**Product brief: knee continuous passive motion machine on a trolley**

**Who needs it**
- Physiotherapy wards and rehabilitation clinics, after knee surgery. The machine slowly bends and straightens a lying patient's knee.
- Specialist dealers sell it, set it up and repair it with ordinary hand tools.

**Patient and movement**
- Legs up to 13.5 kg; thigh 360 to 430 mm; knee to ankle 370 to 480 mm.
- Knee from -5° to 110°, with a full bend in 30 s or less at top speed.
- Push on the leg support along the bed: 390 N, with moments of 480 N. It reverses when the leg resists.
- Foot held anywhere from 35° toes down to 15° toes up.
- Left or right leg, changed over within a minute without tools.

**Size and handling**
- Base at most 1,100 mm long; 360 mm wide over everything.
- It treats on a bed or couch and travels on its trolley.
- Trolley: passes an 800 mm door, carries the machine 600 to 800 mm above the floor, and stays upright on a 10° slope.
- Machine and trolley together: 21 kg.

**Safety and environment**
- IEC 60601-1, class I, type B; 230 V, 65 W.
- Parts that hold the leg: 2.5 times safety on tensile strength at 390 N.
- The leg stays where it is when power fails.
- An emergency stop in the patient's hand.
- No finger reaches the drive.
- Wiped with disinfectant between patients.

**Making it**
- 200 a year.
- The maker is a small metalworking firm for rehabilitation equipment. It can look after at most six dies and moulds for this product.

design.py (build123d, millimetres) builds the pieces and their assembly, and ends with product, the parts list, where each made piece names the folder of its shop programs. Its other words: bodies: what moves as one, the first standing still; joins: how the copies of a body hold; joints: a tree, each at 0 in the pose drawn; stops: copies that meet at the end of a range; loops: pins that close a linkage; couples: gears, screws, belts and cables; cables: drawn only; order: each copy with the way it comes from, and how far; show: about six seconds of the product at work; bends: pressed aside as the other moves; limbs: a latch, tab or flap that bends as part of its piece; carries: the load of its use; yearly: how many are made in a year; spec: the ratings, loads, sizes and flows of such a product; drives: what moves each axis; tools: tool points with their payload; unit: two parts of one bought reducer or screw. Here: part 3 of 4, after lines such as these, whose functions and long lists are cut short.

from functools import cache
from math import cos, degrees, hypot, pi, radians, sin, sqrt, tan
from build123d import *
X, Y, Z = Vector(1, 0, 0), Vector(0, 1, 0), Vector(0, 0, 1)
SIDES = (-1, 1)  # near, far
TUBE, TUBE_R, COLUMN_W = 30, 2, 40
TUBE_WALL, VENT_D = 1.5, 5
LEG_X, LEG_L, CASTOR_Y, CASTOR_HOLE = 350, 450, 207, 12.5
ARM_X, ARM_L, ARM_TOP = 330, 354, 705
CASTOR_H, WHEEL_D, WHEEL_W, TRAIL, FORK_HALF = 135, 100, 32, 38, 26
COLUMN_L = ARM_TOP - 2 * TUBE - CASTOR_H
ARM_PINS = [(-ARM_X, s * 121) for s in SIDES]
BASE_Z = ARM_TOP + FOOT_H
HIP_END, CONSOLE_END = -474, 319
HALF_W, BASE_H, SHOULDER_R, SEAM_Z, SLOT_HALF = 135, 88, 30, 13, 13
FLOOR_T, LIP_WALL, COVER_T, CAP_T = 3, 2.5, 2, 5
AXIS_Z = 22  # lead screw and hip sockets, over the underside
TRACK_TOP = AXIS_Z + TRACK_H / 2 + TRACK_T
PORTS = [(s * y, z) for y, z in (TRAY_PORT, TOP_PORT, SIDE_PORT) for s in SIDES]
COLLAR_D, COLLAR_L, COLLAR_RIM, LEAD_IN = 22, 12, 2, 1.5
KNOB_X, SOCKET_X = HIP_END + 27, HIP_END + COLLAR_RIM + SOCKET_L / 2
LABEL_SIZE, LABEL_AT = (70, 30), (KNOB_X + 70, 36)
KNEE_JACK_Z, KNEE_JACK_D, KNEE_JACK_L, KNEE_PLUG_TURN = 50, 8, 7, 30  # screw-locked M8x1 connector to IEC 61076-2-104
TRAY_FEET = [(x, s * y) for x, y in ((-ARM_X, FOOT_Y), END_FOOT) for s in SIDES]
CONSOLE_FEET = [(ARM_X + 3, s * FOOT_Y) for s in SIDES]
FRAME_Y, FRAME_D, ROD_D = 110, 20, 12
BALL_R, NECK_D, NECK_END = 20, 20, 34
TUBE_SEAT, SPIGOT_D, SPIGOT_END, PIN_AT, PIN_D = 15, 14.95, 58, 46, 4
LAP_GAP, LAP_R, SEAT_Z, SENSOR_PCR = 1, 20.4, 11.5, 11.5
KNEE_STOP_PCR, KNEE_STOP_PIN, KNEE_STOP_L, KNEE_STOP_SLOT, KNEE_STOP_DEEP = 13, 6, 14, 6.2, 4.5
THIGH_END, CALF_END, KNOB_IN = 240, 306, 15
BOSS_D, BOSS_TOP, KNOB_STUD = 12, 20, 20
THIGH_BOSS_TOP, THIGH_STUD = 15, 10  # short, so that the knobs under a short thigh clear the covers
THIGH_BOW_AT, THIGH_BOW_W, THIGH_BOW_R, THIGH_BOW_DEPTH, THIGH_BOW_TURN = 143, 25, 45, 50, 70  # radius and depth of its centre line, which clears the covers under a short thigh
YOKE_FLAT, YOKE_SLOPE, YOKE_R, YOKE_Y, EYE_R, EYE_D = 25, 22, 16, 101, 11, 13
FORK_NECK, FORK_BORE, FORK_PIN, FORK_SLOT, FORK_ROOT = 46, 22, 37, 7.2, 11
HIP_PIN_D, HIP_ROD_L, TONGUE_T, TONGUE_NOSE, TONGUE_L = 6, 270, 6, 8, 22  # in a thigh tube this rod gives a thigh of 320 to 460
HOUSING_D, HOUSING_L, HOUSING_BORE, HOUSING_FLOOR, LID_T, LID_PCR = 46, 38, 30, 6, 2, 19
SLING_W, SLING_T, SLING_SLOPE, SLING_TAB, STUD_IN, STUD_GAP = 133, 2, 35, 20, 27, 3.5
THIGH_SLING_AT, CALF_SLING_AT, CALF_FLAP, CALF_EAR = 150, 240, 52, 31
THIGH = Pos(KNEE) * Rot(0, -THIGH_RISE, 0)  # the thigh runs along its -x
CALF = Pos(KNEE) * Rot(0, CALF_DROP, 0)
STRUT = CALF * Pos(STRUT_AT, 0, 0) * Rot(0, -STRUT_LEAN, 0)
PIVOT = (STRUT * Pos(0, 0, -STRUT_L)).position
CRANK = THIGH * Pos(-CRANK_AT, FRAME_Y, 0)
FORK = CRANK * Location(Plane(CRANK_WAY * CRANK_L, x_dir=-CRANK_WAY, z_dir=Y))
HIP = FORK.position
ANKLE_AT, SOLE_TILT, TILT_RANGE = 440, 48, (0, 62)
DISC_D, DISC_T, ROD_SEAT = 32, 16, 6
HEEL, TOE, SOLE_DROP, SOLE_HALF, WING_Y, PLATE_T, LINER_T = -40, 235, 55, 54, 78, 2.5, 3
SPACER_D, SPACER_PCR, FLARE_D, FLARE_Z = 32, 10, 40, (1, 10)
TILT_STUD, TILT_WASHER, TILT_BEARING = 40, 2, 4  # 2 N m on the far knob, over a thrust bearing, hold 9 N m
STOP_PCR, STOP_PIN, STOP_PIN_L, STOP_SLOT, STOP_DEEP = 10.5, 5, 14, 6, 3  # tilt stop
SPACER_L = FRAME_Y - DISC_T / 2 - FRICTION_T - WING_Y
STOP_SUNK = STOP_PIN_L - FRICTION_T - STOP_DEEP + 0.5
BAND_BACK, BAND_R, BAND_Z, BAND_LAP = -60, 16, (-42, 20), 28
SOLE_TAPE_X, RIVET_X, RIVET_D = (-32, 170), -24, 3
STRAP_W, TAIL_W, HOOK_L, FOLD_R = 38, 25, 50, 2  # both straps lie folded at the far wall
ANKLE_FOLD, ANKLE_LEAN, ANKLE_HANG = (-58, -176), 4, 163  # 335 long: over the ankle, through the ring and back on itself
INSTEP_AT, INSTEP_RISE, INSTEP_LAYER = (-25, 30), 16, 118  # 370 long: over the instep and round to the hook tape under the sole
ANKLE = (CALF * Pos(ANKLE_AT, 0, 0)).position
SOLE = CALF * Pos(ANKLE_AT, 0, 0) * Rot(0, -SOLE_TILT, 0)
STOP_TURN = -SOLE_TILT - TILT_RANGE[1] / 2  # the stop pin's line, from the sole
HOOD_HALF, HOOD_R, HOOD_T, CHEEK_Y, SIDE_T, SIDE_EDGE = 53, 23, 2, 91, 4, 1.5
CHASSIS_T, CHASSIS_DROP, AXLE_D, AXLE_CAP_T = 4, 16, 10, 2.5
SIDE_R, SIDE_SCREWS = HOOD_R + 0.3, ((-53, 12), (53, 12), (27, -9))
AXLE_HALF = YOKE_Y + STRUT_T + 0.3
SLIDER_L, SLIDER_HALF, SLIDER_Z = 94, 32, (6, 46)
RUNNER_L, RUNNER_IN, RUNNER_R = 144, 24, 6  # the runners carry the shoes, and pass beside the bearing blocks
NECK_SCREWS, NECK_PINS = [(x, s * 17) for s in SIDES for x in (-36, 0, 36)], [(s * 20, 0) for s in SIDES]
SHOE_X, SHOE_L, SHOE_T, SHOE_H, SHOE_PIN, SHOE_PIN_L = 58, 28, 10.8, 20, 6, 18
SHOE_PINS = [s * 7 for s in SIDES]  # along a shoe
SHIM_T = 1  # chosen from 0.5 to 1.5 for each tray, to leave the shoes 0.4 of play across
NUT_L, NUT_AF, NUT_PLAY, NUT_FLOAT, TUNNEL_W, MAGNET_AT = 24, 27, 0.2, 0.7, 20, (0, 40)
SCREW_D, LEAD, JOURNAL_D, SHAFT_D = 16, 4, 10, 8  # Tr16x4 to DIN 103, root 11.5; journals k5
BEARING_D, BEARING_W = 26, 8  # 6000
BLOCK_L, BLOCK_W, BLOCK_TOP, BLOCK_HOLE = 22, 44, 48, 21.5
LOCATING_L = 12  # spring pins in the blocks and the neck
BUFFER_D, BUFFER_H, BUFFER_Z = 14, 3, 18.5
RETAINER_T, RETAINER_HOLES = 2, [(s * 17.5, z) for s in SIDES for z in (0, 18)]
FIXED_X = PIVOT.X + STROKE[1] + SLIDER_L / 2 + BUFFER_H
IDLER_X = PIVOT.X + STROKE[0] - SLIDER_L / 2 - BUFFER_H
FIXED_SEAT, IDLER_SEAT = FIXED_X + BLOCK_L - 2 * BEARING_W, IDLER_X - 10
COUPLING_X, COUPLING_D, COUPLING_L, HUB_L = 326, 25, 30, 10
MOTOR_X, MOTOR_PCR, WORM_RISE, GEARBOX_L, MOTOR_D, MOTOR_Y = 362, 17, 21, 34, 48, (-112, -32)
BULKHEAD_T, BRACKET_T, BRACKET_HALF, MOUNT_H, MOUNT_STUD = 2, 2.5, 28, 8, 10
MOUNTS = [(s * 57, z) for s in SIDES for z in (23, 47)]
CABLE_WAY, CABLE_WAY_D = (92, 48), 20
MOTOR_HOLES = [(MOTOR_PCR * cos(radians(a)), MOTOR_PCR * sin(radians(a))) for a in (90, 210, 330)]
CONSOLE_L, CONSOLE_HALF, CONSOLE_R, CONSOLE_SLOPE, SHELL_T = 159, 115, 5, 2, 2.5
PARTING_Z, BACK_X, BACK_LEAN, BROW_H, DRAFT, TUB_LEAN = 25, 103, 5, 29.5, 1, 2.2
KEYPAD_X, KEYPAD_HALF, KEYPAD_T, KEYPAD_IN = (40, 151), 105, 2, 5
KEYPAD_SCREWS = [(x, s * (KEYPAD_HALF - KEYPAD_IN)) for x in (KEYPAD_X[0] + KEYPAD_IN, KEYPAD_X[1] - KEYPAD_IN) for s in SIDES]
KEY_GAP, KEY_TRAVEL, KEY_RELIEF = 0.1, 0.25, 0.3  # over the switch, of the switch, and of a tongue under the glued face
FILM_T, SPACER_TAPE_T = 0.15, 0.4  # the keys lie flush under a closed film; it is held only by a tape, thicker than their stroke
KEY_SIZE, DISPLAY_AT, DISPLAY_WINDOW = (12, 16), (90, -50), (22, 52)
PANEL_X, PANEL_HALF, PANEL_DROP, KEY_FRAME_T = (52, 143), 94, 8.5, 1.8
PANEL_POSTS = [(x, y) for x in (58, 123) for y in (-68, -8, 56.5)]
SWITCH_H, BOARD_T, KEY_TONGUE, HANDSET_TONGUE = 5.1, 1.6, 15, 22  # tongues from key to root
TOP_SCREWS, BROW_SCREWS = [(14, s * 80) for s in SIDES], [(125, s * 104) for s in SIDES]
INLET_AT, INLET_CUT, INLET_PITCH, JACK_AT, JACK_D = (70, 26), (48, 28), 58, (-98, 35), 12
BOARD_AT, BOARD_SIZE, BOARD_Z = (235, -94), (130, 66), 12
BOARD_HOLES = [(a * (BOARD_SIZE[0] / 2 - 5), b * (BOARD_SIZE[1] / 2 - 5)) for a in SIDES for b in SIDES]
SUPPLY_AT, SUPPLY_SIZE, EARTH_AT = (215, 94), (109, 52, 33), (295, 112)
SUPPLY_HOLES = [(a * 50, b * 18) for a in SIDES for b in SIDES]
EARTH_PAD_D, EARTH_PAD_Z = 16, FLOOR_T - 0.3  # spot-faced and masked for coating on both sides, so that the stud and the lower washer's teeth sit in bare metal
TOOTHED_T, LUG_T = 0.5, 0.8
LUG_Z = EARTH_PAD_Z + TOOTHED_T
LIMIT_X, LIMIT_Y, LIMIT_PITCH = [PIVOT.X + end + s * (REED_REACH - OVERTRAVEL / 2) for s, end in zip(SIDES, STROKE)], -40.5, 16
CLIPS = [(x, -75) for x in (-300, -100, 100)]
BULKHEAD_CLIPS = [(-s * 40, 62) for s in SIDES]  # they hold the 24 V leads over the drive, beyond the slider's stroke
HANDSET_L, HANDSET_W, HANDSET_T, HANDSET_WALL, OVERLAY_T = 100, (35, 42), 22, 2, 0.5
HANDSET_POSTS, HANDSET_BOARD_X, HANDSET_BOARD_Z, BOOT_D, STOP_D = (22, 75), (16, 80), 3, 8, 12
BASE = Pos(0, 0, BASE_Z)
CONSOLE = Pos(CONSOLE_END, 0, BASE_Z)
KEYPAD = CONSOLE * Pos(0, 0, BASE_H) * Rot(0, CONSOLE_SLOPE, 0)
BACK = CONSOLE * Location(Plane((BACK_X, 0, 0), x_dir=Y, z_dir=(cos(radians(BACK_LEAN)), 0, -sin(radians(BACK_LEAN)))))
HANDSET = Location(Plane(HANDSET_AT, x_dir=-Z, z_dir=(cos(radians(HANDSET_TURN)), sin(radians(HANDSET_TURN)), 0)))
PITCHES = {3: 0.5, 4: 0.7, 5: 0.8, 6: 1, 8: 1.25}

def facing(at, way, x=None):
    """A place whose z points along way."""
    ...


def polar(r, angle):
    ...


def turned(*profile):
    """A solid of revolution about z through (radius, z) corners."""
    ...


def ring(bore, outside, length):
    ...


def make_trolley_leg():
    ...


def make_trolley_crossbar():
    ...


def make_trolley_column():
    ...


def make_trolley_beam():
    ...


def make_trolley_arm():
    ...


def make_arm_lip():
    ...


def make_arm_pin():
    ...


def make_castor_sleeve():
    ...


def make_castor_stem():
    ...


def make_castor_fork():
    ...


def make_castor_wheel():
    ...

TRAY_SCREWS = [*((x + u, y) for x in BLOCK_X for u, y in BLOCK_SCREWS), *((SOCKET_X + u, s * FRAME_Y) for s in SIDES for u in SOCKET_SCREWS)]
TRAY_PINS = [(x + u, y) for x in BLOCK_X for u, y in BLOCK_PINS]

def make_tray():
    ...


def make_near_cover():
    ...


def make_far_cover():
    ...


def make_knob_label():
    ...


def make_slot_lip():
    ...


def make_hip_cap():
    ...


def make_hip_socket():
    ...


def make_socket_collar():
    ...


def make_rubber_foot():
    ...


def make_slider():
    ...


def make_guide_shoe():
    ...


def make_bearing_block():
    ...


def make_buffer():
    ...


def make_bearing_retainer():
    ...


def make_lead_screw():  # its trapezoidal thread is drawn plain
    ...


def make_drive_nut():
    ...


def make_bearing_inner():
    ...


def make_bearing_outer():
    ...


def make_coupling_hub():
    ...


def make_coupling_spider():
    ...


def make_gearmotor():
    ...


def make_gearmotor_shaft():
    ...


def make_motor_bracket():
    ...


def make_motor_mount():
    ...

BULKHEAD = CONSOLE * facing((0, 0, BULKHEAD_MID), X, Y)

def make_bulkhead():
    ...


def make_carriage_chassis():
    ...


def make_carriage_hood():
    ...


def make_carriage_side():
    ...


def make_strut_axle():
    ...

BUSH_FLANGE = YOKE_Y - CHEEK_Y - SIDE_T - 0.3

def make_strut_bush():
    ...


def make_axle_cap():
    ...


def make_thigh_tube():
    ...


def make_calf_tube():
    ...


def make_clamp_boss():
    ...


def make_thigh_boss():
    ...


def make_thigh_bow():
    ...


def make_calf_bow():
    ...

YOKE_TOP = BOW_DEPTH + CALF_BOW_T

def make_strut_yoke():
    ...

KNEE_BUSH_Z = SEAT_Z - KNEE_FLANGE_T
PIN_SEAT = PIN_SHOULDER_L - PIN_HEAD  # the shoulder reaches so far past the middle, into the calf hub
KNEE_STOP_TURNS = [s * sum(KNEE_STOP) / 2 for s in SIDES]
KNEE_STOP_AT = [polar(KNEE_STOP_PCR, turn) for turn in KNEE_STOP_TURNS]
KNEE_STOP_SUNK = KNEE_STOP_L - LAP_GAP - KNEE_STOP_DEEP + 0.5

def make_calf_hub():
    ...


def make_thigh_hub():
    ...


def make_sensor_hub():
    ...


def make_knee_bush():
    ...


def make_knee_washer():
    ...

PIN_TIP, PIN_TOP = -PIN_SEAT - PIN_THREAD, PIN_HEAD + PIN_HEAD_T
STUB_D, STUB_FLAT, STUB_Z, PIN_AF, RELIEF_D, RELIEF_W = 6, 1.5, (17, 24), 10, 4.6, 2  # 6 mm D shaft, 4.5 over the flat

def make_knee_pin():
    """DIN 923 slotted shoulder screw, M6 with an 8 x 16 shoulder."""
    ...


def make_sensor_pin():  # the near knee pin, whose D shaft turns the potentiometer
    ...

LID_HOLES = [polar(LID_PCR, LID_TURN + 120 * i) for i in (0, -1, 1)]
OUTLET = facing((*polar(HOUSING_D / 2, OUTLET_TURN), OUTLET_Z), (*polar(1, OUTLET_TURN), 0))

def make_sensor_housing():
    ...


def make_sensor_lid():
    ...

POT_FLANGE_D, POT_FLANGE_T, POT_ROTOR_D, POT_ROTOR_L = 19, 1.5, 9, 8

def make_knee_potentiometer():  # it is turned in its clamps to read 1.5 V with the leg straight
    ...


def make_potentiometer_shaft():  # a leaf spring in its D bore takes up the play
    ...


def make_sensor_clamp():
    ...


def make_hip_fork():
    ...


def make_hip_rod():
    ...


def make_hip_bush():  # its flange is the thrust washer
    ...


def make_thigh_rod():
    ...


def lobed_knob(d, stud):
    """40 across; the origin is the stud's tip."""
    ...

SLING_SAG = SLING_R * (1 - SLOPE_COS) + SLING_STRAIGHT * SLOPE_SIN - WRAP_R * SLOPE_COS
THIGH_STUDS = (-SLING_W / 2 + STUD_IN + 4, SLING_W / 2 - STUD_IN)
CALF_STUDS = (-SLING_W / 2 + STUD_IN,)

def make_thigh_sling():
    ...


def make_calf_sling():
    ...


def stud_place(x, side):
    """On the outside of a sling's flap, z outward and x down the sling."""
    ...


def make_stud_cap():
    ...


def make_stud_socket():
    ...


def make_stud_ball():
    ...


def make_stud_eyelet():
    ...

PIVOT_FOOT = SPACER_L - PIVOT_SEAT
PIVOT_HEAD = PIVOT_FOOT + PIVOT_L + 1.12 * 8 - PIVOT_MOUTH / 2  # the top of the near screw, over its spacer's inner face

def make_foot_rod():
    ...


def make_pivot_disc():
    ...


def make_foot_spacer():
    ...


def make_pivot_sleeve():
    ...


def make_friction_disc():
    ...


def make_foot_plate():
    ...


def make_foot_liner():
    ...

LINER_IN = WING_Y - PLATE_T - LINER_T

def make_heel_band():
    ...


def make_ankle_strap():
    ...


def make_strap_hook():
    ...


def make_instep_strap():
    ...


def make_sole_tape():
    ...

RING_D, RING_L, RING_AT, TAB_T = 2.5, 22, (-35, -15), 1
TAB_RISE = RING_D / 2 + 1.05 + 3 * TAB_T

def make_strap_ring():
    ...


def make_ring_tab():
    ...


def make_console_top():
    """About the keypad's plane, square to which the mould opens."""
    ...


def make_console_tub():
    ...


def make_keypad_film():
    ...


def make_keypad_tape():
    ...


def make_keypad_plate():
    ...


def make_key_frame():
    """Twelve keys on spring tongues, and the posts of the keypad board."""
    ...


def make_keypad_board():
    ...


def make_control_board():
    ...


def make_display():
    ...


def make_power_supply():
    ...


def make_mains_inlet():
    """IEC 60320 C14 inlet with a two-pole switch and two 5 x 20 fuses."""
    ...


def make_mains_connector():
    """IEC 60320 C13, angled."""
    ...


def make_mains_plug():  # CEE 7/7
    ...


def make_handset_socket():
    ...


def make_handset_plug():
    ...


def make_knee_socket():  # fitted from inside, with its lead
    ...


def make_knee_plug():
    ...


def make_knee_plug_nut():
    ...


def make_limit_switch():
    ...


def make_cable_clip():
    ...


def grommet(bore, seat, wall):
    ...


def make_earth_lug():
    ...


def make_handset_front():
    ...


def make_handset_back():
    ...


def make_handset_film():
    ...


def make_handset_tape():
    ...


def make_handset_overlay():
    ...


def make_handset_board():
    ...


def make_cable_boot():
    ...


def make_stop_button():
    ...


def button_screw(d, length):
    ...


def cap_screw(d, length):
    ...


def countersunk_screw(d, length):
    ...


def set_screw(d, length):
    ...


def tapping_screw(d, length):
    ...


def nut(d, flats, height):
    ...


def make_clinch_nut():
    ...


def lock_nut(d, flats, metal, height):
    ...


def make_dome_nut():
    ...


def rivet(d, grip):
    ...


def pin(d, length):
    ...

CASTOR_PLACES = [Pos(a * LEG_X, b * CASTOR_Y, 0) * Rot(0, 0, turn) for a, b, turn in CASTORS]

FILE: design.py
WHEEL_PLACES = [place * facing((TRAIL, 0, WHEEL_D / 2), Y) for place in CASTOR_PLACES]
SCREW_LINE = facing((0, 0, BASE_Z + AXIS_Z), X, Y)  # z along the lead screw, y up
FIXED_BLOCK, IDLER_BLOCK = SCREW_LINE * Pos(0, 0, FIXED_X), SCREW_LINE * Pos(0, 0, IDLER_X) * Rot(0, 180, 0)
BEARING_PLACES = [SCREW_LINE * Pos(0, 0, x) for x in (IDLER_SEAT - BEARING_W, FIXED_SEAT, FIXED_SEAT + BEARING_W)]
HUB_PLACES = [SCREW_LINE * Pos(0, 0, COUPLING_X), SCREW_LINE * Pos(0, 0, COUPLING_X + COUPLING_L) * Rot(0, 180, 0)]
CLINCH_PLACES = [*(BASE * Pos(x, y, FLOOR_T) for x, y in TRAY_FEET), *(BASE * Pos(x, y, SHELL_T + BULKHEAD_T) for x, y in CONSOLE_FEET),
                 *(KEYPAD * facing((x, y, -SHELL_T - BULKHEAD_T), -Z) for x, y in TOP_SCREWS)]
SLIDER = Pos(PIVOT.X, 0, BASE_Z)
SHOE_PLACES = [SLIDER * facing((a * SHOE_X, s * (SLIDER_HALF + SHIM_T), AXIS_Z), Y * s, X) for s in SIDES for a in SIDES]
CARRIAGE = Pos(PIVOT)
CHEEKS = [CARRIAGE * facing((0, s * CHEEK_Y, 0), Y * s, -X * s) for s in SIDES]
THIGH_TUBES = [THIGH * Pos(0, s * FRAME_Y, 0) * Rot(0, 180, 0) for s in SIDES]
CALF_TUBES = [CALF * Pos(0, s * FRAME_Y, 0) for s in SIDES]
CLAMPS = [t * Pos(end - KNOB_IN, 0, 0) for tubes, end in ((THIGH_TUBES, THIGH_END), (CALF_TUBES, CALF_END)) for t in tubes]
THIGH_HUBS = [THIGH * facing((0, s * FRAME_Y, 0), Y * s, -X) for s in SIDES]
CALF_HUBS = [CALF * facing((0, s * FRAME_Y, 0), -Y * s, X) for s in SIDES]
SENSOR = THIGH * facing((0, -FRAME_Y - SEAT_Z, 0), -Y, X)
STUD_PLACES = [*(THIGH * stud_place(x - THIGH_SLING_AT, s) for s in SIDES for x in THIGH_STUDS), *(CALF * stud_place(x + CALF_SLING_AT, s) for s in SIDES for x in CALF_STUDS)]
DISCS = [CALF * facing((ANKLE_AT, s * FRAME_Y, 0), Y * s, X) for s in SIDES]
SPACERS = [SOLE * Rot(0, -STOP_TURN, 0) * facing((0, s * WING_Y, 0), Y * s, X) for s in SIDES]
RING_TAB = SOLE * facing((RING_AT[0], PLATE_T - WING_Y - TAB_RISE, RING_AT[1]), Y, Z)
ANKLE_STRAP = Pos(ANKLE) * Pos(ANKLE_FOLD[0], WING_Y - PLATE_T + SLING_T + FOLD_R + 0.05, ANKLE_FOLD[1]) * Rot(0, ANKLE_LEAN, 180)
INSTEP_STRAP = Pos(ANKLE) * Pos(INSTEP_AT[0], LINER_IN - 2 * (SLING_T + FOLD_R), INSTEP_AT[1]) * Rot(0, -INSTEP_RISE, 0) * facing((0, 0, 0), Y, -Z)
KNEE_JACK = BASE * Pos(KNOB_X, -HALF_W, KNEE_JACK_Z) * Rot(0, KNEE_PLUG_TURN, 0) * facing((0, 0, 0), -Y, Z)
INLET, JACK = BACK * Pos(*INLET_AT, 0), BACK * Pos(*JACK_AT, 0)
WALL_PLUG = facing((345, -345, 18.4), (-0.6, -0.8, 0), (0.8, -0.6, 0))

if __name__ == "__main__":
    leg, arm, arm_lip, knob = make_trolley_leg(), make_trolley_arm(), make_arm_lip(), lobed_knob(6, KNOB_STUD)
    stem, castor_fork, wheel, dome_nut = make_castor_stem(), make_castor_fork(), make_castor_wheel(), make_dome_nut()
    slot_lip, bearing_block, inner_ring, outer_ring = make_slot_lip(), make_bearing_block(), make_bearing_inner(), make_bearing_outer()
    m3x6, m4x8, m5x10, locating_pin = button_screw(3, 6), button_screw(4, 8), button_screw(5, 10), ring(2.4, PIN_D, LOCATING_L)
    assembly = Compound(children=[
        Pos(0, 0, CASTOR_H + TUBE / 2) * make_trolley_crossbar(),  # Trolley crossbar-1
        *[Pos(s * LEG_X, 0, CASTOR_H + TUBE / 2) * Rot(0, 0, 90) * leg for s in SIDES],  # Trolley leg
        facing((0, 0, CASTOR_H + TUBE + COLUMN_L / 2), Y, Z) * make_trolley_column(),  # Trolley column-1
        Pos(0, 0, ARM_TOP - TUBE / 2) * make_trolley_beam(),  # Trolley beam-1
        *[Pos(s * ARM_X, 0, ARM_TOP - TUBE / 2) * Rot(0, 0, s * 90) * arm for s in SIDES],  # Trolley arm
        *[facing((a * ARM_X, s * ARM_L / 2, ARM_TOP - TUBE), Y * s, -X * s) * arm_lip for s in SIDES for a in SIDES],  # Arm lip
        *[Pos(x, y, ARM_TOP) * make_arm_pin() for x, y in ARM_PINS],  # Arm pin
        *[place * Pos(0, 0, CASTOR_H + TUBE_WALL) * make_castor_sleeve() for place in CASTOR_PLACES],  # Castor sleeve
        *[place * stem for place in CASTOR_PLACES],  # Castor stem
        *[place * castor_fork for place in CASTOR_PLACES],  # Castor fork
        *[place * wheel for place in WHEEL_PLACES],  # Castor wheel
        *[place * Pos(0, 0, CASTOR_H + TUBE) * ring(13, 24, 2.5) for place in CASTOR_PLACES],  # Castor washer
        *[place * Pos(0, 0, CASTOR_H + TUBE + 2.5) * dome_nut for place in CASTOR_PLACES],  # Dome nut, thread lock

        BASE * make_tray(),  # Tray-1
        BASE * make_near_cover(),  # Near cover-1
        BASE * make_far_cover(),  # Far cover-1
        *[BASE * facing((LABEL_AT[0], s * HALF_W, LABEL_AT[1]), Y * s, -X * s) * make_knob_label() for s in SIDES],  # Knob label
        *[BASE * place * slot_lip for place in (Pos(HIP_END + CONSOLE_END, 0, 0) * Rot(0, 0, 180), Pos())],  # Slot lip
        BASE * facing((HIP_END, 0, 0), -X, -Y) * make_hip_cap(),  # Hip cap-1
        *[BASE * facing((HIP_END - CAP_T, y, z), -X) * tapping_screw(4.2, 16) for y, z in PORTS],  # End screw
        *[BASE * facing((CONSOLE_END + BULKHEAD_T, y, z), X) * tapping_screw(4.2, 16) for y, z in PORTS],  # End screw
        *[BASE * Pos(SOCKET_X, s * FRAME_Y, FLOOR_T) * make_hip_socket() for s in SIDES],  # Hip socket
        *[BASE * facing((HIP_END + COLLAR_RIM, s * FRAME_Y, AXIS_Z), -X) * make_socket_collar() for s in SIDES],  # Socket collar
        *[BASE * facing((x, y, 0), -Z) * m5x10 for x, y in TRAY_SCREWS],  # Block screw, thread lock
        *[BASE * Pos(x, y, 0) * locating_pin for x, y in TRAY_PINS],  # Block pin
        *[BASE * facing((x, y, 0), -Z) * make_rubber_foot() for x, y in TRAY_FEET + CONSOLE_FEET],  # Rubber foot
        *[BASE * facing((x, y, -2), -Z) * button_screw(4, 10) for x, y in TRAY_FEET + CONSOLE_FEET],  # Foot screw
        *[place * make_clinch_nut() for place in CLINCH_PLACES],  # Clinch nut

        *[place * bearing_block for place in (IDLER_BLOCK, FIXED_BLOCK)],  # Bearing block
        *[place * Pos(0, BUFFER_Z, 0) * make_buffer() for place in (IDLER_BLOCK, FIXED_BLOCK)],  # Buffer
        *[place * inner_ring for place in BEARING_PLACES],  # Bearing inner ring
        *[place * outer_ring for place in BEARING_PLACES],  # Bearing outer ring
        FIXED_BLOCK * Pos(0, 0, BLOCK_L) * make_bearing_retainer(),  # Bearing retainer-1
        *[FIXED_BLOCK * Pos(y, z, BLOCK_L + RETAINER_T) * m4x8 for y, z in RETAINER_HOLES],  # Retainer screw, thread lock
        SCREW_LINE * make_lead_screw(),  # Lead screw-1
        SCREW_LINE * Pos(0, 0, PIVOT.X) * make_drive_nut(),  # Drive nut-1
        FIXED_BLOCK * Pos(0, 0, BLOCK_L) * nut(JOURNAL_D, 16, 5),  # Shaft nut, thread lock-1
        *[place * make_coupling_hub() for place in HUB_PLACES],  # Coupling hub
        SCREW_LINE * Pos(0, 0, COUPLING_X + HUB_L) * make_coupling_spider(),  # Coupling spider-1
        *[place * facing((0, SHAFT_D / 2 - 0.5 + 8, HUB_L / 2), Y) * set_screw(4, 8) for place in HUB_PLACES],  # Coupling screw, thread lock
        SCREW_LINE * Pos(0, 0, MOTOR_X) * make_gearmotor(),  # Gearmotor-1
        SCREW_LINE * Pos(0, 0, MOTOR_X) * make_gearmotor_shaft(),  # Gearmotor shaft-1
        BASE * facing((MOTOR_X, 0, AXIS_Z), -X, Z) * make_motor_bracket(),  # Motor bracket-1
        *[SCREW_LINE * facing((y, z, MOTOR_X - BRACKET_T), -Z) * m4x8 for y, z in MOTOR_HOLES],  # Motor screw, thread lock
        *[CONSOLE * facing((BULKHEAD_T, y, z), X) * make_motor_mount() for y, z in MOUNTS],  # Motor mount
        *[CONSOLE * facing((x, y, z), out) * lock_nut(4, 7, 3.2, 5) for x, out in ((BULKHEAD_T + MOUNT_H + BRACKET_T, X), (0, -X)) for y, z in MOUNTS],  # Mount nut
        BULKHEAD * make_bulkhead(),  # Bulkhead-1
        *[CONSOLE * facing((BULKHEAD_T, s * CABLE_WAY[0], CABLE_WAY[1]), X) * grommet(16, CABLE_WAY_D, BULKHEAD_T) for s in SIDES],  # Bulkhead grommet

        SLIDER * make_slider(),  # Slider-1
        *[place * make_guide_shoe() for place in SHOE_PLACES],  # Guide shoe
        *[place * Pos(u, 0, RUNNER_IN - SLIDER_HALF - SHIM_T) * pin(SHOE_PIN, SHOE_PIN_L) for place in SHOE_PLACES for u in SHOE_PINS],  # Shoe pin
        *[place * Pos(u, 0, -SHIM_T) * ring(SHOE_PIN + 0.1, 2 * SHOE_PIN, SHIM_T) for place in SHOE_PLACES for u in SHOE_PINS],  # Shoe shim
        SLIDER * facing((MAGNET_AT[0], -SLIDER_HALF, MAGNET_AT[1]), Y) * turned((0, 0), (3, 0), (3, 3), (0, 3)),  # Switch magnet-1
        CARRIAGE * Pos(0, 0, -CHASSIS_DROP) * make_carriage_chassis(),  # Carriage chassis-1
        *[CARRIAGE * Pos(x, y, CHASSIS_T - CHASSIS_DROP) * cap_screw(4, 10) for x, y in NECK_SCREWS],  # Neck screw, thread lock
        *[CARRIAGE * Pos(x, y, CHASSIS_T - CHASSIS_DROP - LOCATING_L) * locating_pin for x, y in NECK_PINS],  # Neck pin
        CARRIAGE * facing((0, 0, HOOD_R), -Z, Y) * make_carriage_hood(),  # Carriage hood-1
        *[place * make_carriage_side() for place in CHEEKS],  # Carriage side
        *[place * Pos(x, z, SIDE_T) * m4x8 for place in CHEEKS for x, z in SIDE_SCREWS[:2]],  # Side screw
        *[place * Pos(x, z, SIDE_T) * m4x8 for place in CHEEKS for x, z in SIDE_SCREWS[2:]],  # Bright side screw
        CARRIAGE * facing((0, 0, 0), Y) * make_strut_axle(),  # Strut axle-1
        *[CARRIAGE * facing((0, s * AXLE_HALF, 0), Y * s) * make_axle_cap() for s in SIDES],  # Axle cap
        *[CARRIAGE * facing((0, s * (AXLE_HALF + AXLE_CAP_T), 0), Y * s) * m5x10 for s in SIDES],  # Axle screw, thread lock

        *[place * make_calf_tube() for place in CALF_TUBES],  # Calf tube
        *[place * make_thigh_tube() for place in THIGH_TUBES],  # Thigh tube
        *[place * make_thigh_boss() for place in CLAMPS[:2]],  # Thigh boss
        *[place * make_clamp_boss() for place in CLAMPS[2:]],  # Clamp boss
        *[place * Pos(0, 0, ROD_D / 2) * lobed_knob(6, THIGH_STUD) for place in CLAMPS[:2]],  # Thigh knob
        *[place * Pos(0, 0, ROD_D / 2) * knob for place in CLAMPS[2:]],  # Clamp knob
        *[BASE * facing((KNOB_X, s * (FRAME_Y + ROD_D / 2), AXIS_Z), Y * s) * knob for s in SIDES],  # Clamp knob
        STRUT * Pos(0, 0, -YOKE_TOP) * make_calf_bow(),  # Calf bow-1
        STRUT * Pos(0, 0, -YOKE_TOP) * Rot(180, 0, 0) * make_strut_yoke(),  # Strut yoke-1
        *[CARRIAGE * facing((0, s * (YOKE_Y - BUSH_FLANGE), 0), Y * s) * make_strut_bush() for s in SIDES],  # Strut bush

        THIGH * Pos(-THIGH_BOW_AT, 0, 0) * make_thigh_bow(),  # Thigh bow-1
        *[place * make_calf_hub() for place in CALF_HUBS],  # Calf hub
        THIGH_HUBS[0] * make_sensor_hub(),  # Sensor hub-1
        THIGH_HUBS[1] * make_thigh_hub(),  # Thigh hub-1
        *[place * Pos(PIN_AT, 0, -FRAME_D / 2) * ring(2.4, PIN_D, FRAME_D) for place in THIGH_HUBS + CALF_HUBS],  # Hub pin
        *[place * seat * make_knee_bush() for seat in (Pos(0, 0, LAP_GAP / 2), facing((0, 0, KNEE_BUSH_Z), -Z)) for place in THIGH_HUBS],  # Knee bush
        *[place * Rot(0, 0, turn) * Pos(0, 0, -LAP_GAP / 2) * make_knee_washer() for place, turn in zip(THIGH_HUBS, KNEE_STOP_TURNS)],  # Knee washer
        *[place * Pos(x, y, LAP_GAP / 2 + KNEE_STOP_SUNK - KNEE_STOP_L) * pin(KNEE_STOP_PIN, KNEE_STOP_L) for place, (x, y) in zip(THIGH_HUBS, KNEE_STOP_AT)],  # Knee stop pin
        THIGH_HUBS[0] * make_sensor_pin(),  # Sensor pin, thread lock-1
        THIGH_HUBS[1] * make_knee_pin(),  # Knee pin, thread lock-1
        SENSOR * make_sensor_housing(),  # Sensor housing-1
        SENSOR * Pos(0, 0, HOUSING_FLOOR) * make_knee_potentiometer(),  # Knee potentiometer-1
        THIGH_HUBS[0] * make_potentiometer_shaft(),  # Potentiometer shaft-1
        *[SENSOR * Rot(0, 0, turn) * Pos(SENSOR_PCR, 0, HOUSING_FLOOR) * make_sensor_clamp() for turn in (180, 0)],  # Sensor clamp
        *[SENSOR * Pos(s * SENSOR_PCR, 0, HOUSING_FLOOR + 2 * POT_FLANGE_T) * cap_screw(3, 16) for s in SIDES],  # Sensor screw
        SENSOR * OUTLET * Pos(0, 0, (HOUSING_BORE - HOUSING_D) / 2 - 2.9) * ring(3.5, 6.5, 2.5),  # Knee cable tie-1
        SENSOR * Pos(0, 0, HOUSING_L) * make_sensor_lid(),  # Sensor lid-1
        *[SENSOR * Pos(x, y, HOUSING_L + LID_T) * button_screw(3, 8) for x, y in LID_HOLES[:2]],  # Lid screw
        SENSOR * Pos(*LID_HOLES[2], HOUSING_L + LID_T) * button_screw(3, 8),  # Black lid screw-1
        THIGH * Pos(-THIGH_SLING_AT, 0, -SLING_SAG) * make_thigh_sling(),  # Thigh sling-1
        CALF * Pos(CALF_SLING_AT, 0, -SLING_SAG) * make_calf_sling(),  # Calf sling-1
        *[place * make_stud_cap() for place in STUD_PLACES],  # Press stud cap
        *[place * Pos(0, 0, -SLING_T) * make_stud_socket() for place in STUD_PLACES],  # Press stud socket
        *[place * Pos(0, 0, -SLING_T) * make_stud_ball() for place in STUD_PLACES],  # Press stud ball
        *[place * Pos(0, 0, -2 * SLING_T - STUD_GAP) * make_stud_eyelet() for place in STUD_PLACES],  # Press stud eyelet

        CRANK * make_thigh_rod(),  # Thigh rod-1
        FORK * make_hip_fork(),  # Hip fork-1
        FORK * Pos(FORK_PIN, 0, -10) * ring(2.4, PIN_D, 20),  # Fork pin-1
        FORK * Pos(0, 0, -BALL_R) * pin(HIP_PIN_D, 2 * BALL_R),  # Hip pin-1
        Pos(HIP) * make_hip_rod(),  # Hip rod-1
        *[Pos(HIP) * facing((0, s * TONGUE_T / 2, 0), Y * s) * make_hip_bush() for s in SIDES],  # Hip bush

        *[place * facing((ROD_SEAT - DISC_D / 2, 0, 0), -X) * make_foot_rod() for place in DISCS],  # Foot rod
        *[place * make_pivot_disc() for place in DISCS],  # Pivot disc
        *[place * Pos(0, 0, PIVOT_FOOT) * make_pivot_sleeve() for place in SPACERS],  # Pivot sleeve
        SPACERS[0] * Pos(0, 0, PIVOT_HEAD) * countersunk_screw(8, 35),  # Pivot screw, thread lock-1
        DISCS[1] * Pos(0, 0, DISC_T / 2) * ring(8.4, 24, TILT_WASHER),  # Tilt washer-1
        DISCS[1] * Pos(0, 0, DISC_T / 2 + TILT_WASHER) * ring(8.1, 21, TILT_BEARING),  # Tilt bearing-1
        DISCS[1] * Pos(0, 0, DISC_T / 2 + TILT_WASHER + TILT_BEARING - TILT_STUD) * lobed_knob(8, TILT_STUD),  # Tilt knob-1
        *[place * Pos(0, 0, SPACER_L) * make_friction_disc() for place in SPACERS],  # Friction disc
        *[place * make_foot_spacer() for place in SPACERS],  # Foot spacer
        *[place * Pos(STOP_PCR, 0, SPACER_L - STOP_SUNK) * pin(STOP_PIN, STOP_PIN_L) for place in SPACERS],  # Stop pin
        *[place * facing((0, a * SPACER_PCR, -PLATE_T), -Z) * button_screw(4, 10) for place in SPACERS for a in SIDES],  # Spacer screw, thread lock
        SOLE * Pos(0, 0, -SOLE_DROP) * make_foot_plate(),  # Foot plate-1
        SOLE * Pos(0, 0, PLATE_T - SOLE_DROP) * make_foot_liner(),  # Foot liner-1
        SOLE * facing((BAND_BACK, 0, 0), X, Z) * make_heel_band(),  # Heel band-1
        SOLE * Pos(0, 0, -SOLE_DROP - SLING_T) * make_sole_tape(),  # Sole tape-1
        SOLE * Pos(RIVET_X, 0, PLATE_T - SOLE_DROP) * rivet(RIVET_D, PLATE_T + SLING_T),  # Sole rivet-1
        RING_TAB * make_ring_tab(),  # Ring tab-1
        RING_TAB * Pos(0, -RING_L / 2, TAB_T + RING_D / 2 + 0.05) * Rot(0, 0, 90) * make_strap_ring(),  # Strap ring-1
        ANKLE_STRAP * make_ankle_strap(),  # Ankle strap-1
        ANKLE_STRAP * facing((0, -FOLD_R - 0.05, SLING_T + FOLD_R + ANKLE_HANG - HOOK_L / 2), Y, X) * make_strap_hook(),  # Strap hook-1
        INSTEP_STRAP * make_instep_strap(),  # Instep strap-1

        CONSOLE * make_console_tub(),  # Console tub-1
        KEYPAD * make_console_top(),  # Console top-1
        *[KEYPAD * Pos(x, y, 0) * m4x8 for x, y in TOP_SCREWS],  # Console screw
        *[KEYPAD * facing((x, y, -BROW_H - SHELL_T), -Z) * tapping_screw(2.9, 9.5) for x, y in BROW_SCREWS],  # Shell screw
        KEYPAD * make_keypad_plate(),  # Keypad plate-1
        KEYPAD * Pos(0, 0, KEYPAD_T) * make_keypad_tape(),  # Keypad tape-1
        KEYPAD * Pos(0, 0, KEYPAD_T + SPACER_TAPE_T) * make_keypad_film(),  # Keypad film-1
        *[KEYPAD * Pos(x, y, KEYPAD_T + SPACER_TAPE_T + FILM_T) * tapping_screw(2.9, 9.5) for x, y in KEYPAD_SCREWS],  # Shell screw
        KEYPAD * make_key_frame(),  # Key frame-1
        KEYPAD * Pos(0, 0, -PANEL_DROP - BOARD_T) * make_keypad_board(),  # Keypad board-1
        *[KEYPAD * facing((x, y, -PANEL_DROP - BOARD_T), -Z) * tapping_screw(2.9, 9.5) for x, y in PANEL_POSTS],  # Panel screw
        KEYPAD * Pos(*DISPLAY_AT, -PANEL_DROP) * make_display(),  # Display-1
        BASE * Pos(*BOARD_AT, BOARD_Z) * make_control_board(),  # Control board-1
        *[BASE * Pos(BOARD_AT[0] + x, BOARD_AT[1] + y, 0) * ring(3, 4.2, BOARD_Z) for x, y in BOARD_HOLES],  # Board standoff
        *[BASE * Pos(BOARD_AT[0] + x, BOARD_AT[1] + y, BOARD_Z + BOARD_T) * m3x6 for x, y in BOARD_HOLES],  # Board screw
        BASE * Pos(*SUPPLY_AT, FLOOR_T) * make_power_supply(),  # Power supply-1
        *[BASE * facing((SUPPLY_AT[0] + x, SUPPLY_AT[1] + y, 0), -Z) * button_screw(3, 8) for x, y in SUPPLY_HOLES],  # Supply screw
        BASE * Pos(*EARTH_AT, 0) * turned((0, 0), (2, 0), (2, 11.5), (1.55, 12), (0, 12)),  # Earth stud-1
        *[BASE * Pos(*EARTH_AT, z) * ring(4.3, 8, TOOTHED_T) for z in (EARTH_PAD_Z, LUG_Z + LUG_T)],  # Toothed washer
        BASE * Pos(*EARTH_AT, LUG_Z) * make_earth_lug(),  # Earth lug-1
        BASE * Pos(*EARTH_AT, LUG_Z + LUG_T + TOOTHED_T) * nut(4, 7, 3.2),  # Earth nut-1
        *[BASE * Pos(x, LIMIT_Y, TRACK_TOP) * make_limit_switch() for x in LIMIT_X],  # Limit switch
        *[BASE * Pos(x + a * LIMIT_PITCH / 2, LIMIT_Y, TRACK_TOP + 3.2) * m3x6 for x in LIMIT_X for a in SIDES],  # Switch screw
        *[BASE * Pos(x, y, FLOOR_T) * make_cable_clip() for x, y in CLIPS],  # Cable clip
        *[CONSOLE * facing((0, y, z), -X, Y) * make_cable_clip() for y, z in BULKHEAD_CLIPS],  # Cable clip
        KNEE_JACK * make_knee_socket(),  # Knee socket-1
        KNEE_JACK * nut(KNEE_JACK_D, 10, 2),  # Knee socket nut-1
        KNEE_JACK * make_knee_plug(),  # Knee plug-1
        KNEE_JACK * make_knee_plug_nut(),  # Knee plug nut-1
        INLET * make_mains_inlet(),  # Mains inlet-1
        *[INLET * Pos(s * INLET_PITCH / 2, 0, 2.5) * button_screw(3, 10) for s in SIDES],  # Inlet screw
        *[INLET * facing((s * INLET_PITCH / 2, 0, -SHELL_T), -Z) * lock_nut(3, 5.5, 2.4, 4) for s in SIDES],  # Inlet nut
        INLET * Pos(11, 0, 0) * make_mains_connector(),  # Mains connector-1
        WALL_PLUG * make_mains_plug(),  # Mains plug-1
        JACK * make_handset_socket(),  # Handset socket-1
        JACK * Pos(0, 0, -SHELL_T - 2.5) * nut(JACK_D, 14, 2.5),  # Socket nut-1
        JACK * make_handset_plug(),  # Handset plug-1

        HANDSET * make_handset_back(),  # Handset back-1
        HANDSET * make_handset_front(),  # Handset front-1
        HANDSET * Pos(0, 0, HANDSET_T / 2) * make_handset_overlay(),  # Handset overlay-1
        HANDSET * Pos(0, 0, HANDSET_T / 2 + OVERLAY_T) * make_handset_tape(),  # Handset tape-1
        HANDSET * Pos(0, 0, HANDSET_T / 2 + OVERLAY_T + SPACER_TAPE_T) * make_handset_film(),  # Handset film-1
        HANDSET * Pos(0, 0, HANDSET_BOARD_Z - BOARD_T) * make_handset_board(),  # Handset board-1
        *[HANDSET * facing((x, 0, HANDSET_BOARD_Z - BOARD_T - 2), -Z) * tapping_screw(2.9, 9.5) for x in HANDSET_POSTS],  # Shell screw
        HANDSET * facing((0, 0, 0), -X) * make_cable_boot(),  # Cable boot-1
        HANDSET * facing((HANDSET_WALL + 2, 0, 0), X) * ring(4.5, 7.5, 2.5),  # Handset cable tie-1
        HANDSET * facing((HANDSET_L, 0, 0), X) * make_stop_button(),  # Emergency stop button-1
    ])


# ================================================================ product
def n(name, *numbers):
    """Copies of a piece by their numbers; the first, if none is named."""
    return [f"{name}-{i}" for i in numbers or (1,)]


def every(name, count):
    return n(name, *range(1, count + 1))


def press_studs(*numbers):
    return [copy for part in ("cap", "socket", "ball", "eyelet") for copy in n(f"Press stud {part}", *numbers)]


def spot(v):
    return [round(c, 4) for c in (v.position if isinstance(v, Location) else Vector(v))]


def way(place, *local):
    return spot((place * Pos(*local)).position - place.position)


def put(copies, direction, travel=40):
    return {"put": copies, "from": spot(direction), "travel": travel}


def each(name, directions, travel=40, first=1):
    return [put(n(name, first + i), direction, travel) for i, direction in enumerate(directions)]


def group(name, direction, travel, *steps):
    return [{"group": name, "steps": list(steps)}, put(["@" + name], direction, travel)]


def made(name, material, finish, **more):
    return {name: {"folder": name.lower().replace(" ", "_"), "material": material, "finish": finish, **more}}


def bought(name, what, finish=None, material=None, grams=None, **more):
    given = {"finish": finish, "material": material, "grams": grams}
    return {name: {"bought": what, **{k: v for k, v in given.items() if v}, **more}}


def thread(male, d, start, end, pitch=None):
    return {"male": male, "d": d, "pitch": pitch or PITCHES[d], "from": list(start), "to": list(end)}


def cable(d, finish, *points):
    """Through (body, place) points; a third item fixes the direction there."""
    at = [Vector(p[1].position if isinstance(p[1], Location) else p[1]) for p in points]
    runs = [(b - a).normalized() for a, b in zip(at, at[1:])]
    ways = [(a + b).normalized() for a, b in zip([runs[0], *runs], [*runs, runs[-1]])]
    return {"d": d, "finish": finish, "through": [[p[0], spot(v), spot(p[2] if len(p) > 2 else w)] for p, v, w in zip(points, at, ways)]}


def key_range(tongue):
    return [0, round(degrees((KEY_GAP + KEY_TRAVEL) / tongue), 1)]


def in_base(*points):
    return [("base", (x, y, BASE_Z + z)) for x, y, z in points]


def coil(start, end, radius, turns):
    """Points of a coiled lead that is wound closer in its middle."""
    line = facing(start, Vector(end) - Vector(start), Y)
    length, count = (Vector(end) - Vector(start)).length, 4 * turns
    return [("thigh", line * Pos(*polar(radius, 90 * i), length * (i / count + 0.075 * sin(2 * pi * i / count)))) for i in range(count + 1)]


def hank(top, length, loops):
    """Points of a lead that is wound up in long loops."""
    shape = ((0, 0), (13, -0.3), (9, -0.8), (-6, -1), (-16, -0.7), (-9, -0.15))
    return [("base", Pos(top) * Rot(0, 0, 360 * i / loops) * Pos(x, 7, length * z)) for i in range(loops) for x, z in shape]


WHITE, BLACK, BRIGHT, LEATHER, SATIN = "white paint", "black plastic", "stainless steel 304", "#17171a rubber", "#1a1a1c paint"
STEEL, ALLOY, SHEET_ALLOY, ACETAL = "mild steel S235", "aluminium 6061-T6", "aluminium 5052-H32", "acetal (POM)"
FRAME_STEEL, ROD_STEEL, HUB_ALLOY = "structural steel S355", "alloy steel 42CrMo4", "aluminium 7075-T6"
CASTOR = "swivel castor 100 x 32, 135 high, M12 stem, 80 kg"
SCREW_UNIT = "lead screw Tr16x4, ends machined, with square bronze nut"
GEARMOTOR = "geared DC motor 24 V 50 W, brushed, 3000 rpm, worm 8:1, 1 N m, with suppression capacitors"
POTENTIOMETER = "rotary potentiometer 10k, 340 degrees, conductive plastic, servo mount, sprung push-on coupling for a 6 mm D shaft"
SNAP = "press stud 13, spring socket and ball"
KNEE_PLUG = "keyed angled plug with coupling nut M8x1, 3 poles, 30 V 3 A, moulded on the coiled lead"
COUPLING = "jaw coupling 25 x 30, bores 8, 5 N m"
THIGH_WAY, THIGH_UP, CALF_WAY, CALF_UP = (Vector(way(f, *v)) for f in (THIGH, CALF) for v in (X, Z))
SOLE_WAY, SOLE_UP, KEY_UP, BACK_OUT, HANDSET_OUT = Vector(way(SOLE, X)), *(Vector(way(f, Z)) for f in (SOLE, KEYPAD, BACK, HANDSET))
STUD_WAYS = [Vector(way(place, Z)) for place in STUD_PLACES]
OUTWARD, INWARD = (-Y, Y), (Y, -Y)

pieces = {
    **made("Trolley leg", ALLOY, WHITE), **made("Trolley crossbar", ALLOY, WHITE), **made("Trolley column", ALLOY, WHITE),
    **made("Trolley beam", ALLOY, WHITE), **made("Trolley arm", ALLOY, WHITE), **made("Arm lip", ALLOY, WHITE), **made("Arm pin", ALLOY, WHITE), **made("Castor sleeve", FRAME_STEEL, "zinc steel"),
    **bought("Castor stem", CASTOR, "zinc steel", "steel", 130, threads=[thread(True, 12, (0, 0, CASTOR_H + 44), (0, 0, CASTOR_H + 10), 1.75)]),
    **bought("Castor fork", CASTOR, "zinc steel", "steel", 270), **bought("Castor wheel", CASTOR, "#b9b2a4 plastic", "PP", 180),  # a PP hub with a rubber tyre
    **bought("Castor washer", "ISO7089 M12", "brass"), **bought("Dome nut, thread lock", "DIN1587 M12", "brass"),

    **made("Tray", "aluminium 6063-T6", WHITE), **made("Near cover", "aluminium 6063-T6", WHITE), **made("Far cover", "aluminium 6063-T6", WHITE),
    **made("Knob label", "PET", "#f2c230 plastic"),
    **made("Slot lip", "rubber EPDM", "black rubber"), **made("Hip cap", "ABS", BLACK), **made("Hip socket", ALLOY, "aluminium"),
    **made("Socket collar", ACETAL, BLACK), **bought("End screw", "TAPPING 4.2x16", "blackened steel"), **bought("Block screw, thread lock", "ISO7380 M5x10"),
    **bought("Rubber foot", "screw-on rubber foot 20 x 5 with steel washer", "black rubber", "rubber", 2), **bought("Foot screw", "ISO7380 M4x10"),
    **bought("Clinch nut", "CLINCH M4"), **bought("Block pin", "spring pin ISO 8752 4x12", "steel", "spring steel", 0.8),

    **made("Bearing block", ALLOY, "aluminium"), **bought("Buffer", f"FOOT {BUFFER_D}x{BUFFER_H}"), **bought("Bearing inner ring", "BEARING 6000"),
    **bought("Bearing outer ring", "BEARING 6000"), **made("Bearing retainer", "steel DC01", "zinc steel"), **bought("Retainer screw, thread lock", "ISO7380 M4x8"),
    **bought("Lead screw", SCREW_UNIT, "steel", "steel", 950, threads=[thread(True, JOURNAL_D, (0, 0, COUPLING_X - 1), (0, 0, FIXED_X + BLOCK_L - 1.5), 1)]),
    **bought("Drive nut", SCREW_UNIT, "bronze", "bronze", 115), **bought("Shaft nut, thread lock", "ISO4035 M10x1"),
    **bought("Coupling hub", COUPLING, "aluminium", "aluminium", 14, threads=[thread(False, 4, (0, COUPLING_D / 2, HUB_L / 2), (0, SHAFT_D / 2, HUB_L / 2))]),
    **bought("Coupling spider", COUPLING, "red rubber", "TPU", 3), **bought("Coupling screw, thread lock", "ISO4026 M4x8"),
    **bought("Gearmotor", GEARMOTOR, "zinc steel", "steel", 950, threads=[thread(False, 4, (y, z, 0), (y, z, 9)) for y, z in MOTOR_HOLES]),
    **bought("Gearmotor shaft", GEARMOTOR, "steel", "steel", 14), **made("Motor bracket", SHEET_ALLOY, "aluminium"), **bought("Motor screw, thread lock", "ISO7380 M4x8"),
    **bought("Motor mount", "rubber bobbin mount 15 x 8, two studs M4x10", "black rubber", "steel", 5,  # rubber between the steel studs
             threads=[thread(True, 4, (0, 0, 0), (0, 0, -MOUNT_STUD)), thread(True, 4, (0, 0, MOUNT_H), (0, 0, MOUNT_H + MOUNT_STUD))]),
    **bought("Mount nut", "ISO10511 M4"), **made("Bulkhead", SHEET_ALLOY, "aluminium"),
    **bought("Bulkhead grommet", "rubber grommet 16 x 20 x 2", "black rubber", "rubber", 2),

    **made("Slider", ALLOY, SATIN), **made("Guide shoe", ACETAL, "white plastic"), **bought("Shoe pin", "ISO2338 6x18"),
    **bought("Shoe shim", "shim ring DIN 988 6x12x1", "steel", "steel", 0.7), **bought("Neck pin", "spring pin ISO 8752 4x12", "steel", "spring steel", 0.8),
    **bought("Switch magnet", "MAGNET 6x3"), **made("Carriage chassis", STEEL, "zinc steel"), **bought("Neck screw, thread lock", "ISO4762 M4x10"),
    **made("Carriage hood", "ABS", BLACK), **made("Carriage side", "ABS", BLACK), **bought("Side screw", "ISO7380 M4x8", "blackened steel"),
    **bought("Bright side screw", "ISO7380 M4x8", "zinc steel"), **made("Strut axle", "stainless steel 303", BRIGHT), **made("Axle cap", ACETAL, BLACK),
    **bought("Axle screw, thread lock", "ISO7380 M5x10", "zinc steel"),

    **made("Calf tube", FRAME_STEEL, WHITE), **made("Thigh tube", FRAME_STEEL, WHITE), **made("Clamp boss", STEEL, WHITE), **made("Thigh boss", STEEL, WHITE),
    **bought("Thigh knob", "lobed knob 40, stud M6x10 with cup point", BLACK, "PA6", 20, threads=[thread(True, 6, (0, 0, 0), (0, 0, THIGH_STUD))]),
    **bought("Clamp knob", "lobed knob 40, stud M6x20 with cup point", BLACK, "PA6", 22, threads=[thread(True, 6, (0, 0, 0), (0, 0, KNOB_STUD))]),
    **made("Calf bow", FRAME_STEEL, WHITE), **made("Strut yoke", FRAME_STEEL, WHITE), **made("Strut bush", ACETAL, BLACK),
    **made("Thigh bow", FRAME_STEEL, WHITE), **made("Calf hub", HUB_ALLOY, SATIN), **made("Sensor hub", HUB_ALLOY, SATIN),
    **made("Thigh hub", HUB_ALLOY, SATIN), **bought("Hub pin", "spring pin ISO 8752 4x20", "steel", "spring steel", 1),
    **bought("Knee bush", "flanged plain bush 8 x 10 x 5.5, steel-backed PTFE, ISO 3547", "steel", "steel", 1.7), **made("Knee washer", ACETAL, BLACK),
    **bought("Knee stop pin", "hardened dowel pin ISO 8734 6x14", "steel", "steel", 3),
    **bought("Knee pin, thread lock", "slotted shoulder screw DIN 923 M6, shoulder 8x16, class 10.9", "steel", "steel", 11, threads=[thread(True, 6, (0, 0, -PIN_SEAT), (0, 0, PIN_TIP))]),
    **made("Sensor pin, thread lock", ROD_STEEL, "zinc steel", folder="sensor_pin", threads=[thread(True, 6, (0, 0, -PIN_SEAT - RELIEF_W), (0, 0, PIN_TIP))]),
    **bought("Sensor clamp", "servo-mount clamp M3", "steel", "stainless steel", 0.5),
    **made("Sensor housing", ACETAL, BLACK), **bought("Knee potentiometer", POTENTIOMETER, "blue plastic", "PBT", 9),
    **bought("Potentiometer shaft", POTENTIOMETER, "steel", "steel", 3), **bought("Sensor screw", "ISO4762 M3x16"), **made("Sensor lid", "ABS", BLACK),
    **bought("Lid screw", "ISO7380 M3x8", "zinc steel"), **bought("Black lid screw", "ISO7380 M3x8", "blackened steel"),
    **made("Thigh sling", "fabric", LEATHER), **made("Calf sling", "fabric", LEATHER),  # artificial leather: polyester coated with PU, which is wiped with disinfectant
    **bought("Press stud cap", "press stud 13, cap with post", "nickel", "brass", 1), **bought("Press stud eyelet", "press stud 13, eyelet", "nickel", "brass", 0.7),
    **bought("Press stud socket", SNAP, "nickel", "brass", 1), **bought("Press stud ball", SNAP, "nickel", "brass", 1),

    **made("Thigh rod", ROD_STEEL, "chrome"), **made("Hip fork", ALLOY, SATIN), **made("Hip rod", ROD_STEEL, "chrome"),  # the rods are tempered to 34 HRC, yield 900 MPa
    **bought("Fork pin", "spring pin ISO 8752 4x20", "steel", "spring steel", 1), **bought("Hip pin", "hardened dowel pin ISO 8734 6x40", "steel", "steel", 9),
    **bought("Hip bush", "flanged polymer plain bush 6 x 7 x 3", BLACK, ACETAL, 0.1),

    **made("Foot rod", BRIGHT, BRIGHT), **made("Pivot disc", BRIGHT, BRIGHT), **bought("Pivot screw, thread lock", "ISO10642 M8x35", "zinc steel"),
    **made("Pivot sleeve", "free-cutting steel 11SMnPb30", "zinc steel"),
    **bought("Tilt knob", "lobed knob 40, stud M8x40", BLACK, "PA6", 34, threads=[thread(True, 8, (0, 0, 0), (0, 0, TILT_STUD))]),
    **bought("Tilt bearing", "needle thrust bearing AXK 0821 with two washers, 8 x 21 x 4", "steel", "steel", 6),
    **bought("Tilt washer", "large washer ISO 7093 8.4 x 24 x 2", "zinc steel", "steel", 6), **made("Friction disc", "phenolic laminate", "brown plastic"), **made("Foot spacer", ALLOY, SATIN),
    **bought("Stop pin", "hardened dowel pin ISO 8734 5x14", "steel", "steel", 2), **bought("Spacer screw, thread lock", "ISO7380 M4x10"), **made("Foot plate", SHEET_ALLOY, "black paint"),
    **made("Foot liner", "fabric", LEATHER), **made("Heel band", "fabric", LEATHER),  # padded artificial leather
    **made("Sole tape", "fabric", LEATHER), **bought("Sole rivet", f"RIVET {RIVET_D}x{PLATE_T + SLING_T}", "aluminium", "aluminium"),
    **bought("Strap ring", "rectangular strap ring 25, wire 2.5", "nickel", "steel", 3), **made("Ring tab", "fabric", LEATHER),
    **made("Ankle strap", "fabric", LEATHER), **made("Instep strap", "fabric", LEATHER), **made("Strap hook", "fabric", LEATHER),

    **made("Console tub", "ABS V0", BLACK), **made("Console top", "ABS V0", BLACK), **bought("Console screw", "ISO7380 M4x8", "blackened steel"),
    **bought("Shell screw", "TAPPING 2.9x9.5", "blackened steel"), **made("Keypad plate", "ABS", "#d5d9e2 plastic"), **made("Keypad film", "PET", "clear"),
    **made("Keypad tape", "PET", "clear"), **made("Key frame", "PA12", "grey plastic"), **made("Keypad board", "FR4", "green"), **bought("Panel screw", "TAPPING 2.9x9.5", "blackened steel"),
    **bought("Display", "character LCD 2 x 8, I2C, 5 V 20 mA", "#7d9487 plastic", "glass", 12), **made("Control board", "FR4", "green"),
    **bought("Board standoff", f"STANDOFF M3x{BOARD_Z}"), **bought("Board screw", "ISO7380 M3x6"),
    **bought("Power supply", "enclosed medical power supply 85-264 V AC to 24 V DC 65 W, 4 A peak", BLACK, "PC", 260,
             threads=[thread(False, 3, (x, y, 0), (x, y, 7)) for x, y in SUPPLY_HOLES]),
    **bought("Supply screw", "ISO7380 M3x8"), **bought("Earth stud", "STUD M4x12"), **bought("Earth lug", "ring terminal M4", "tin", "copper", 1),
    **bought("Toothed washer", "toothed lock washer DIN 6798 A 4.3", "zinc steel", "spring steel", 0.15), **bought("Earth nut", "ISO4032 M4"),
    **bought("Limit switch", "reed limit switch, normally closed, flange mount, 30 V 0.2 A", BLACK, "PA6", 4),
    **bought("Switch screw", "ISO7380 M3x6"), **bought("Cable clip", "self-adhesive cable clip 14 x 16", "white plastic", "PA6", 1),
    **bought("Knee cable tie", "cable tie 2.5", "white plastic", "PA6", 0.1), **bought("Handset cable tie", "cable tie 2.5", "white plastic", "PA6", 0.1),
    **bought("Knee socket", "keyed panel socket M8x1, 3 poles, 30 V 3 A, rear mounting, with lead", "nickel", "brass", 5, threads=[thread(True, KNEE_JACK_D, (0, 0, KNEE_JACK_L), (0, 0, -COVER_T), 1)]),
    **bought("Knee socket nut", "panel nut M8x1", "nickel", "brass", 0.6, threads=[thread(False, KNEE_JACK_D, (0, 0, 0), (0, 0, 2), 1)]),
    **bought("Knee plug", KNEE_PLUG, BLACK, "TPU", 4),
    **bought("Knee plug nut", KNEE_PLUG, "blackened steel", "steel", 2, threads=[thread(False, KNEE_JACK_D, (0, 0, 2.5), (0, 0, KNEE_JACK_L + 1), 1)]),
    **bought("Mains inlet", "mains inlet IEC C14 250 V with two-pole switch and two fuses T2A", BLACK, "PA6", 40),
    **bought("Inlet screw", "ISO7380 M3x10"), **bought("Inlet nut", "ISO10511 M3"),
    **bought("Mains connector", "angled cord connector IEC C13 250 V 10 A", BLACK, "PVC", 30), **bought("Mains plug", "earthed mains plug CEE 7/7 250 V 16 A", BLACK, "PVC", 45),
    **bought("Handset socket", "keyed panel socket M12, 5 poles, 30 V 2 A", "nickel", "brass", 10, threads=[thread(True, JACK_D, (0, 0, 0), (0, 0, -12), 1)]),
    **bought("Socket nut", "panel nut M12x1", "nickel", "brass", 1.2, threads=[thread(False, JACK_D, (0, 0, 0), (0, 0, 2.5), 1)]),
    **bought("Handset plug", "keyed angled plug, 5 poles, 30 V 2 A", BLACK, "PA6", 18),

    **made("Handset back", "PA12", BLACK), **made("Handset front", "PA12", BLACK), **made("Handset overlay", "PET", "#d5d9e2 plastic"), **made("Handset film", "PET", "clear"),
    **made("Handset tape", "PET", "clear"), **made("Handset board", "FR4", "green"), **bought("Cable boot", "cable bend relief 4.5 x 8", "black rubber", "rubber", 2),
    **bought("Emergency stop button", "latching stop push button 12 mm, normally closed, 30 V 1 A", "red plastic", "PA6", 6),
}

bodies = {
    "base": n("Tray"),
    "carriage": [*n("Slider"), *every("Guide shoe", 4), *every("Shoe pin", 8), *every("Shoe shim", 8), *n("Switch magnet"), *n("Drive nut"),
                 *n("Carriage chassis"), *every("Neck screw, thread lock", 6), *every("Neck pin", 2),
                 *n("Carriage hood"), *every("Carriage side", 2), *every("Side screw", 4), *every("Bright side screw", 2), *n("Strut axle"), *every("Axle cap", 2),
                 *every("Axle screw, thread lock", 2)],
    "screw": [*n("Lead screw"), *every("Bearing inner ring", 3), *n("Shaft nut, thread lock"), *every("Coupling hub", 2), *n("Coupling spider"), *every("Coupling screw, thread lock", 2), *n("Gearmotor shaft")],
    "hip rod": [*n("Hip rod"), *every("Hip bush", 2)],
    "thigh rod": [*n("Thigh rod"), *n("Hip fork"), *n("Fork pin"), *n("Hip pin")],
    "thigh": [*every("Thigh tube", 2), *n("Thigh bow"), *every("Thigh boss", 2), *every("Thigh knob", 2), *n("Sensor hub"), *n("Thigh hub"), *n("Hub pin", 1, 2),
              *every("Knee bush", 4), *every("Knee washer", 2), *every("Knee stop pin", 2), *n("Sensor housing"), *n("Knee potentiometer"), *every("Sensor clamp", 2), *every("Sensor screw", 2),
              *n("Sensor lid"), *every("Lid screw", 2), *n("Black lid screw"), *n("Knee cable tie"), *n("Thigh sling"), *press_studs(1, 2, 3, 4)],
    "calf": [*every("Calf tube", 2), *n("Calf bow"), *n("Strut yoke"), *every("Strut bush", 2), *every("Clamp boss", 2), *every("Clamp knob", 2), *every("Calf hub", 2),
             *n("Hub pin", 3, 4), *n("Sensor pin, thread lock"), *n("Knee pin, thread lock"), *n("Potentiometer shaft"), *n("Calf sling"), *press_studs(5, 6)],
    "foot rods": [*every("Foot rod", 2), *every("Pivot disc", 2)],
    "foot": [*n("Foot plate"), *every("Foot spacer", 2), *every("Stop pin", 2), *every("Spacer screw, thread lock", 4), *n("Pivot screw, thread lock"), *every("Friction disc", 2),
             *every("Pivot sleeve", 2), *n("Sole rivet"), *n("Tilt washer"), *n("Tilt bearing"), *n("Tilt knob"), *n("Foot liner"), *n("Heel band"), *n("Sole tape"), *n("Strap ring"), *n("Ring tab"),
             *n("Ankle strap"), *n("Strap hook"), *n("Instep strap")],
    "handset": [*n("Handset back"), *n("Handset front"), *n("Handset overlay"), *n("Handset tape"), *n("Handset film"), *n("Handset board"), *n("Shell screw", 7, 8),
                *n("Cable boot"), *n("Handset cable tie"), *n("Emergency stop button")],
    **{f"castor {i}": n("Castor fork", i) for i in range(1, 5)},
    **{f"wheel {i}": n("Castor wheel", i) for i in range(1, 5)},
}


def joined(how, firsts, seconds):
    return [[a, b, how] for a, b in zip(firsts, seconds * (len(firsts) // len(seconds)))]


joins = [
    # TIG welds on the trolley, the leg frames and the foot rods
    *joined("weld", [*every("Trolley leg", 2), *n("Trolley column")], n("Trolley crossbar")),
    *joined("weld", [*n("Trolley column"), *every("Trolley arm", 2)], n("Trolley beam")),
    *joined("weld", every("Arm lip", 4), every("Trolley arm", 2)),
    *joined("weld", every("Arm pin", 2), n("Trolley arm")),
    *joined("weld", [*every("Thigh boss", 2), *every("Clamp boss", 2)], [*every("Thigh tube", 2), *every("Calf tube", 2)]),
    *joined("weld", every("Thigh tube", 2), n("Thigh bow")),
    *joined("weld", [*every("Calf tube", 2), *n("Strut yoke")], n("Calf bow")),
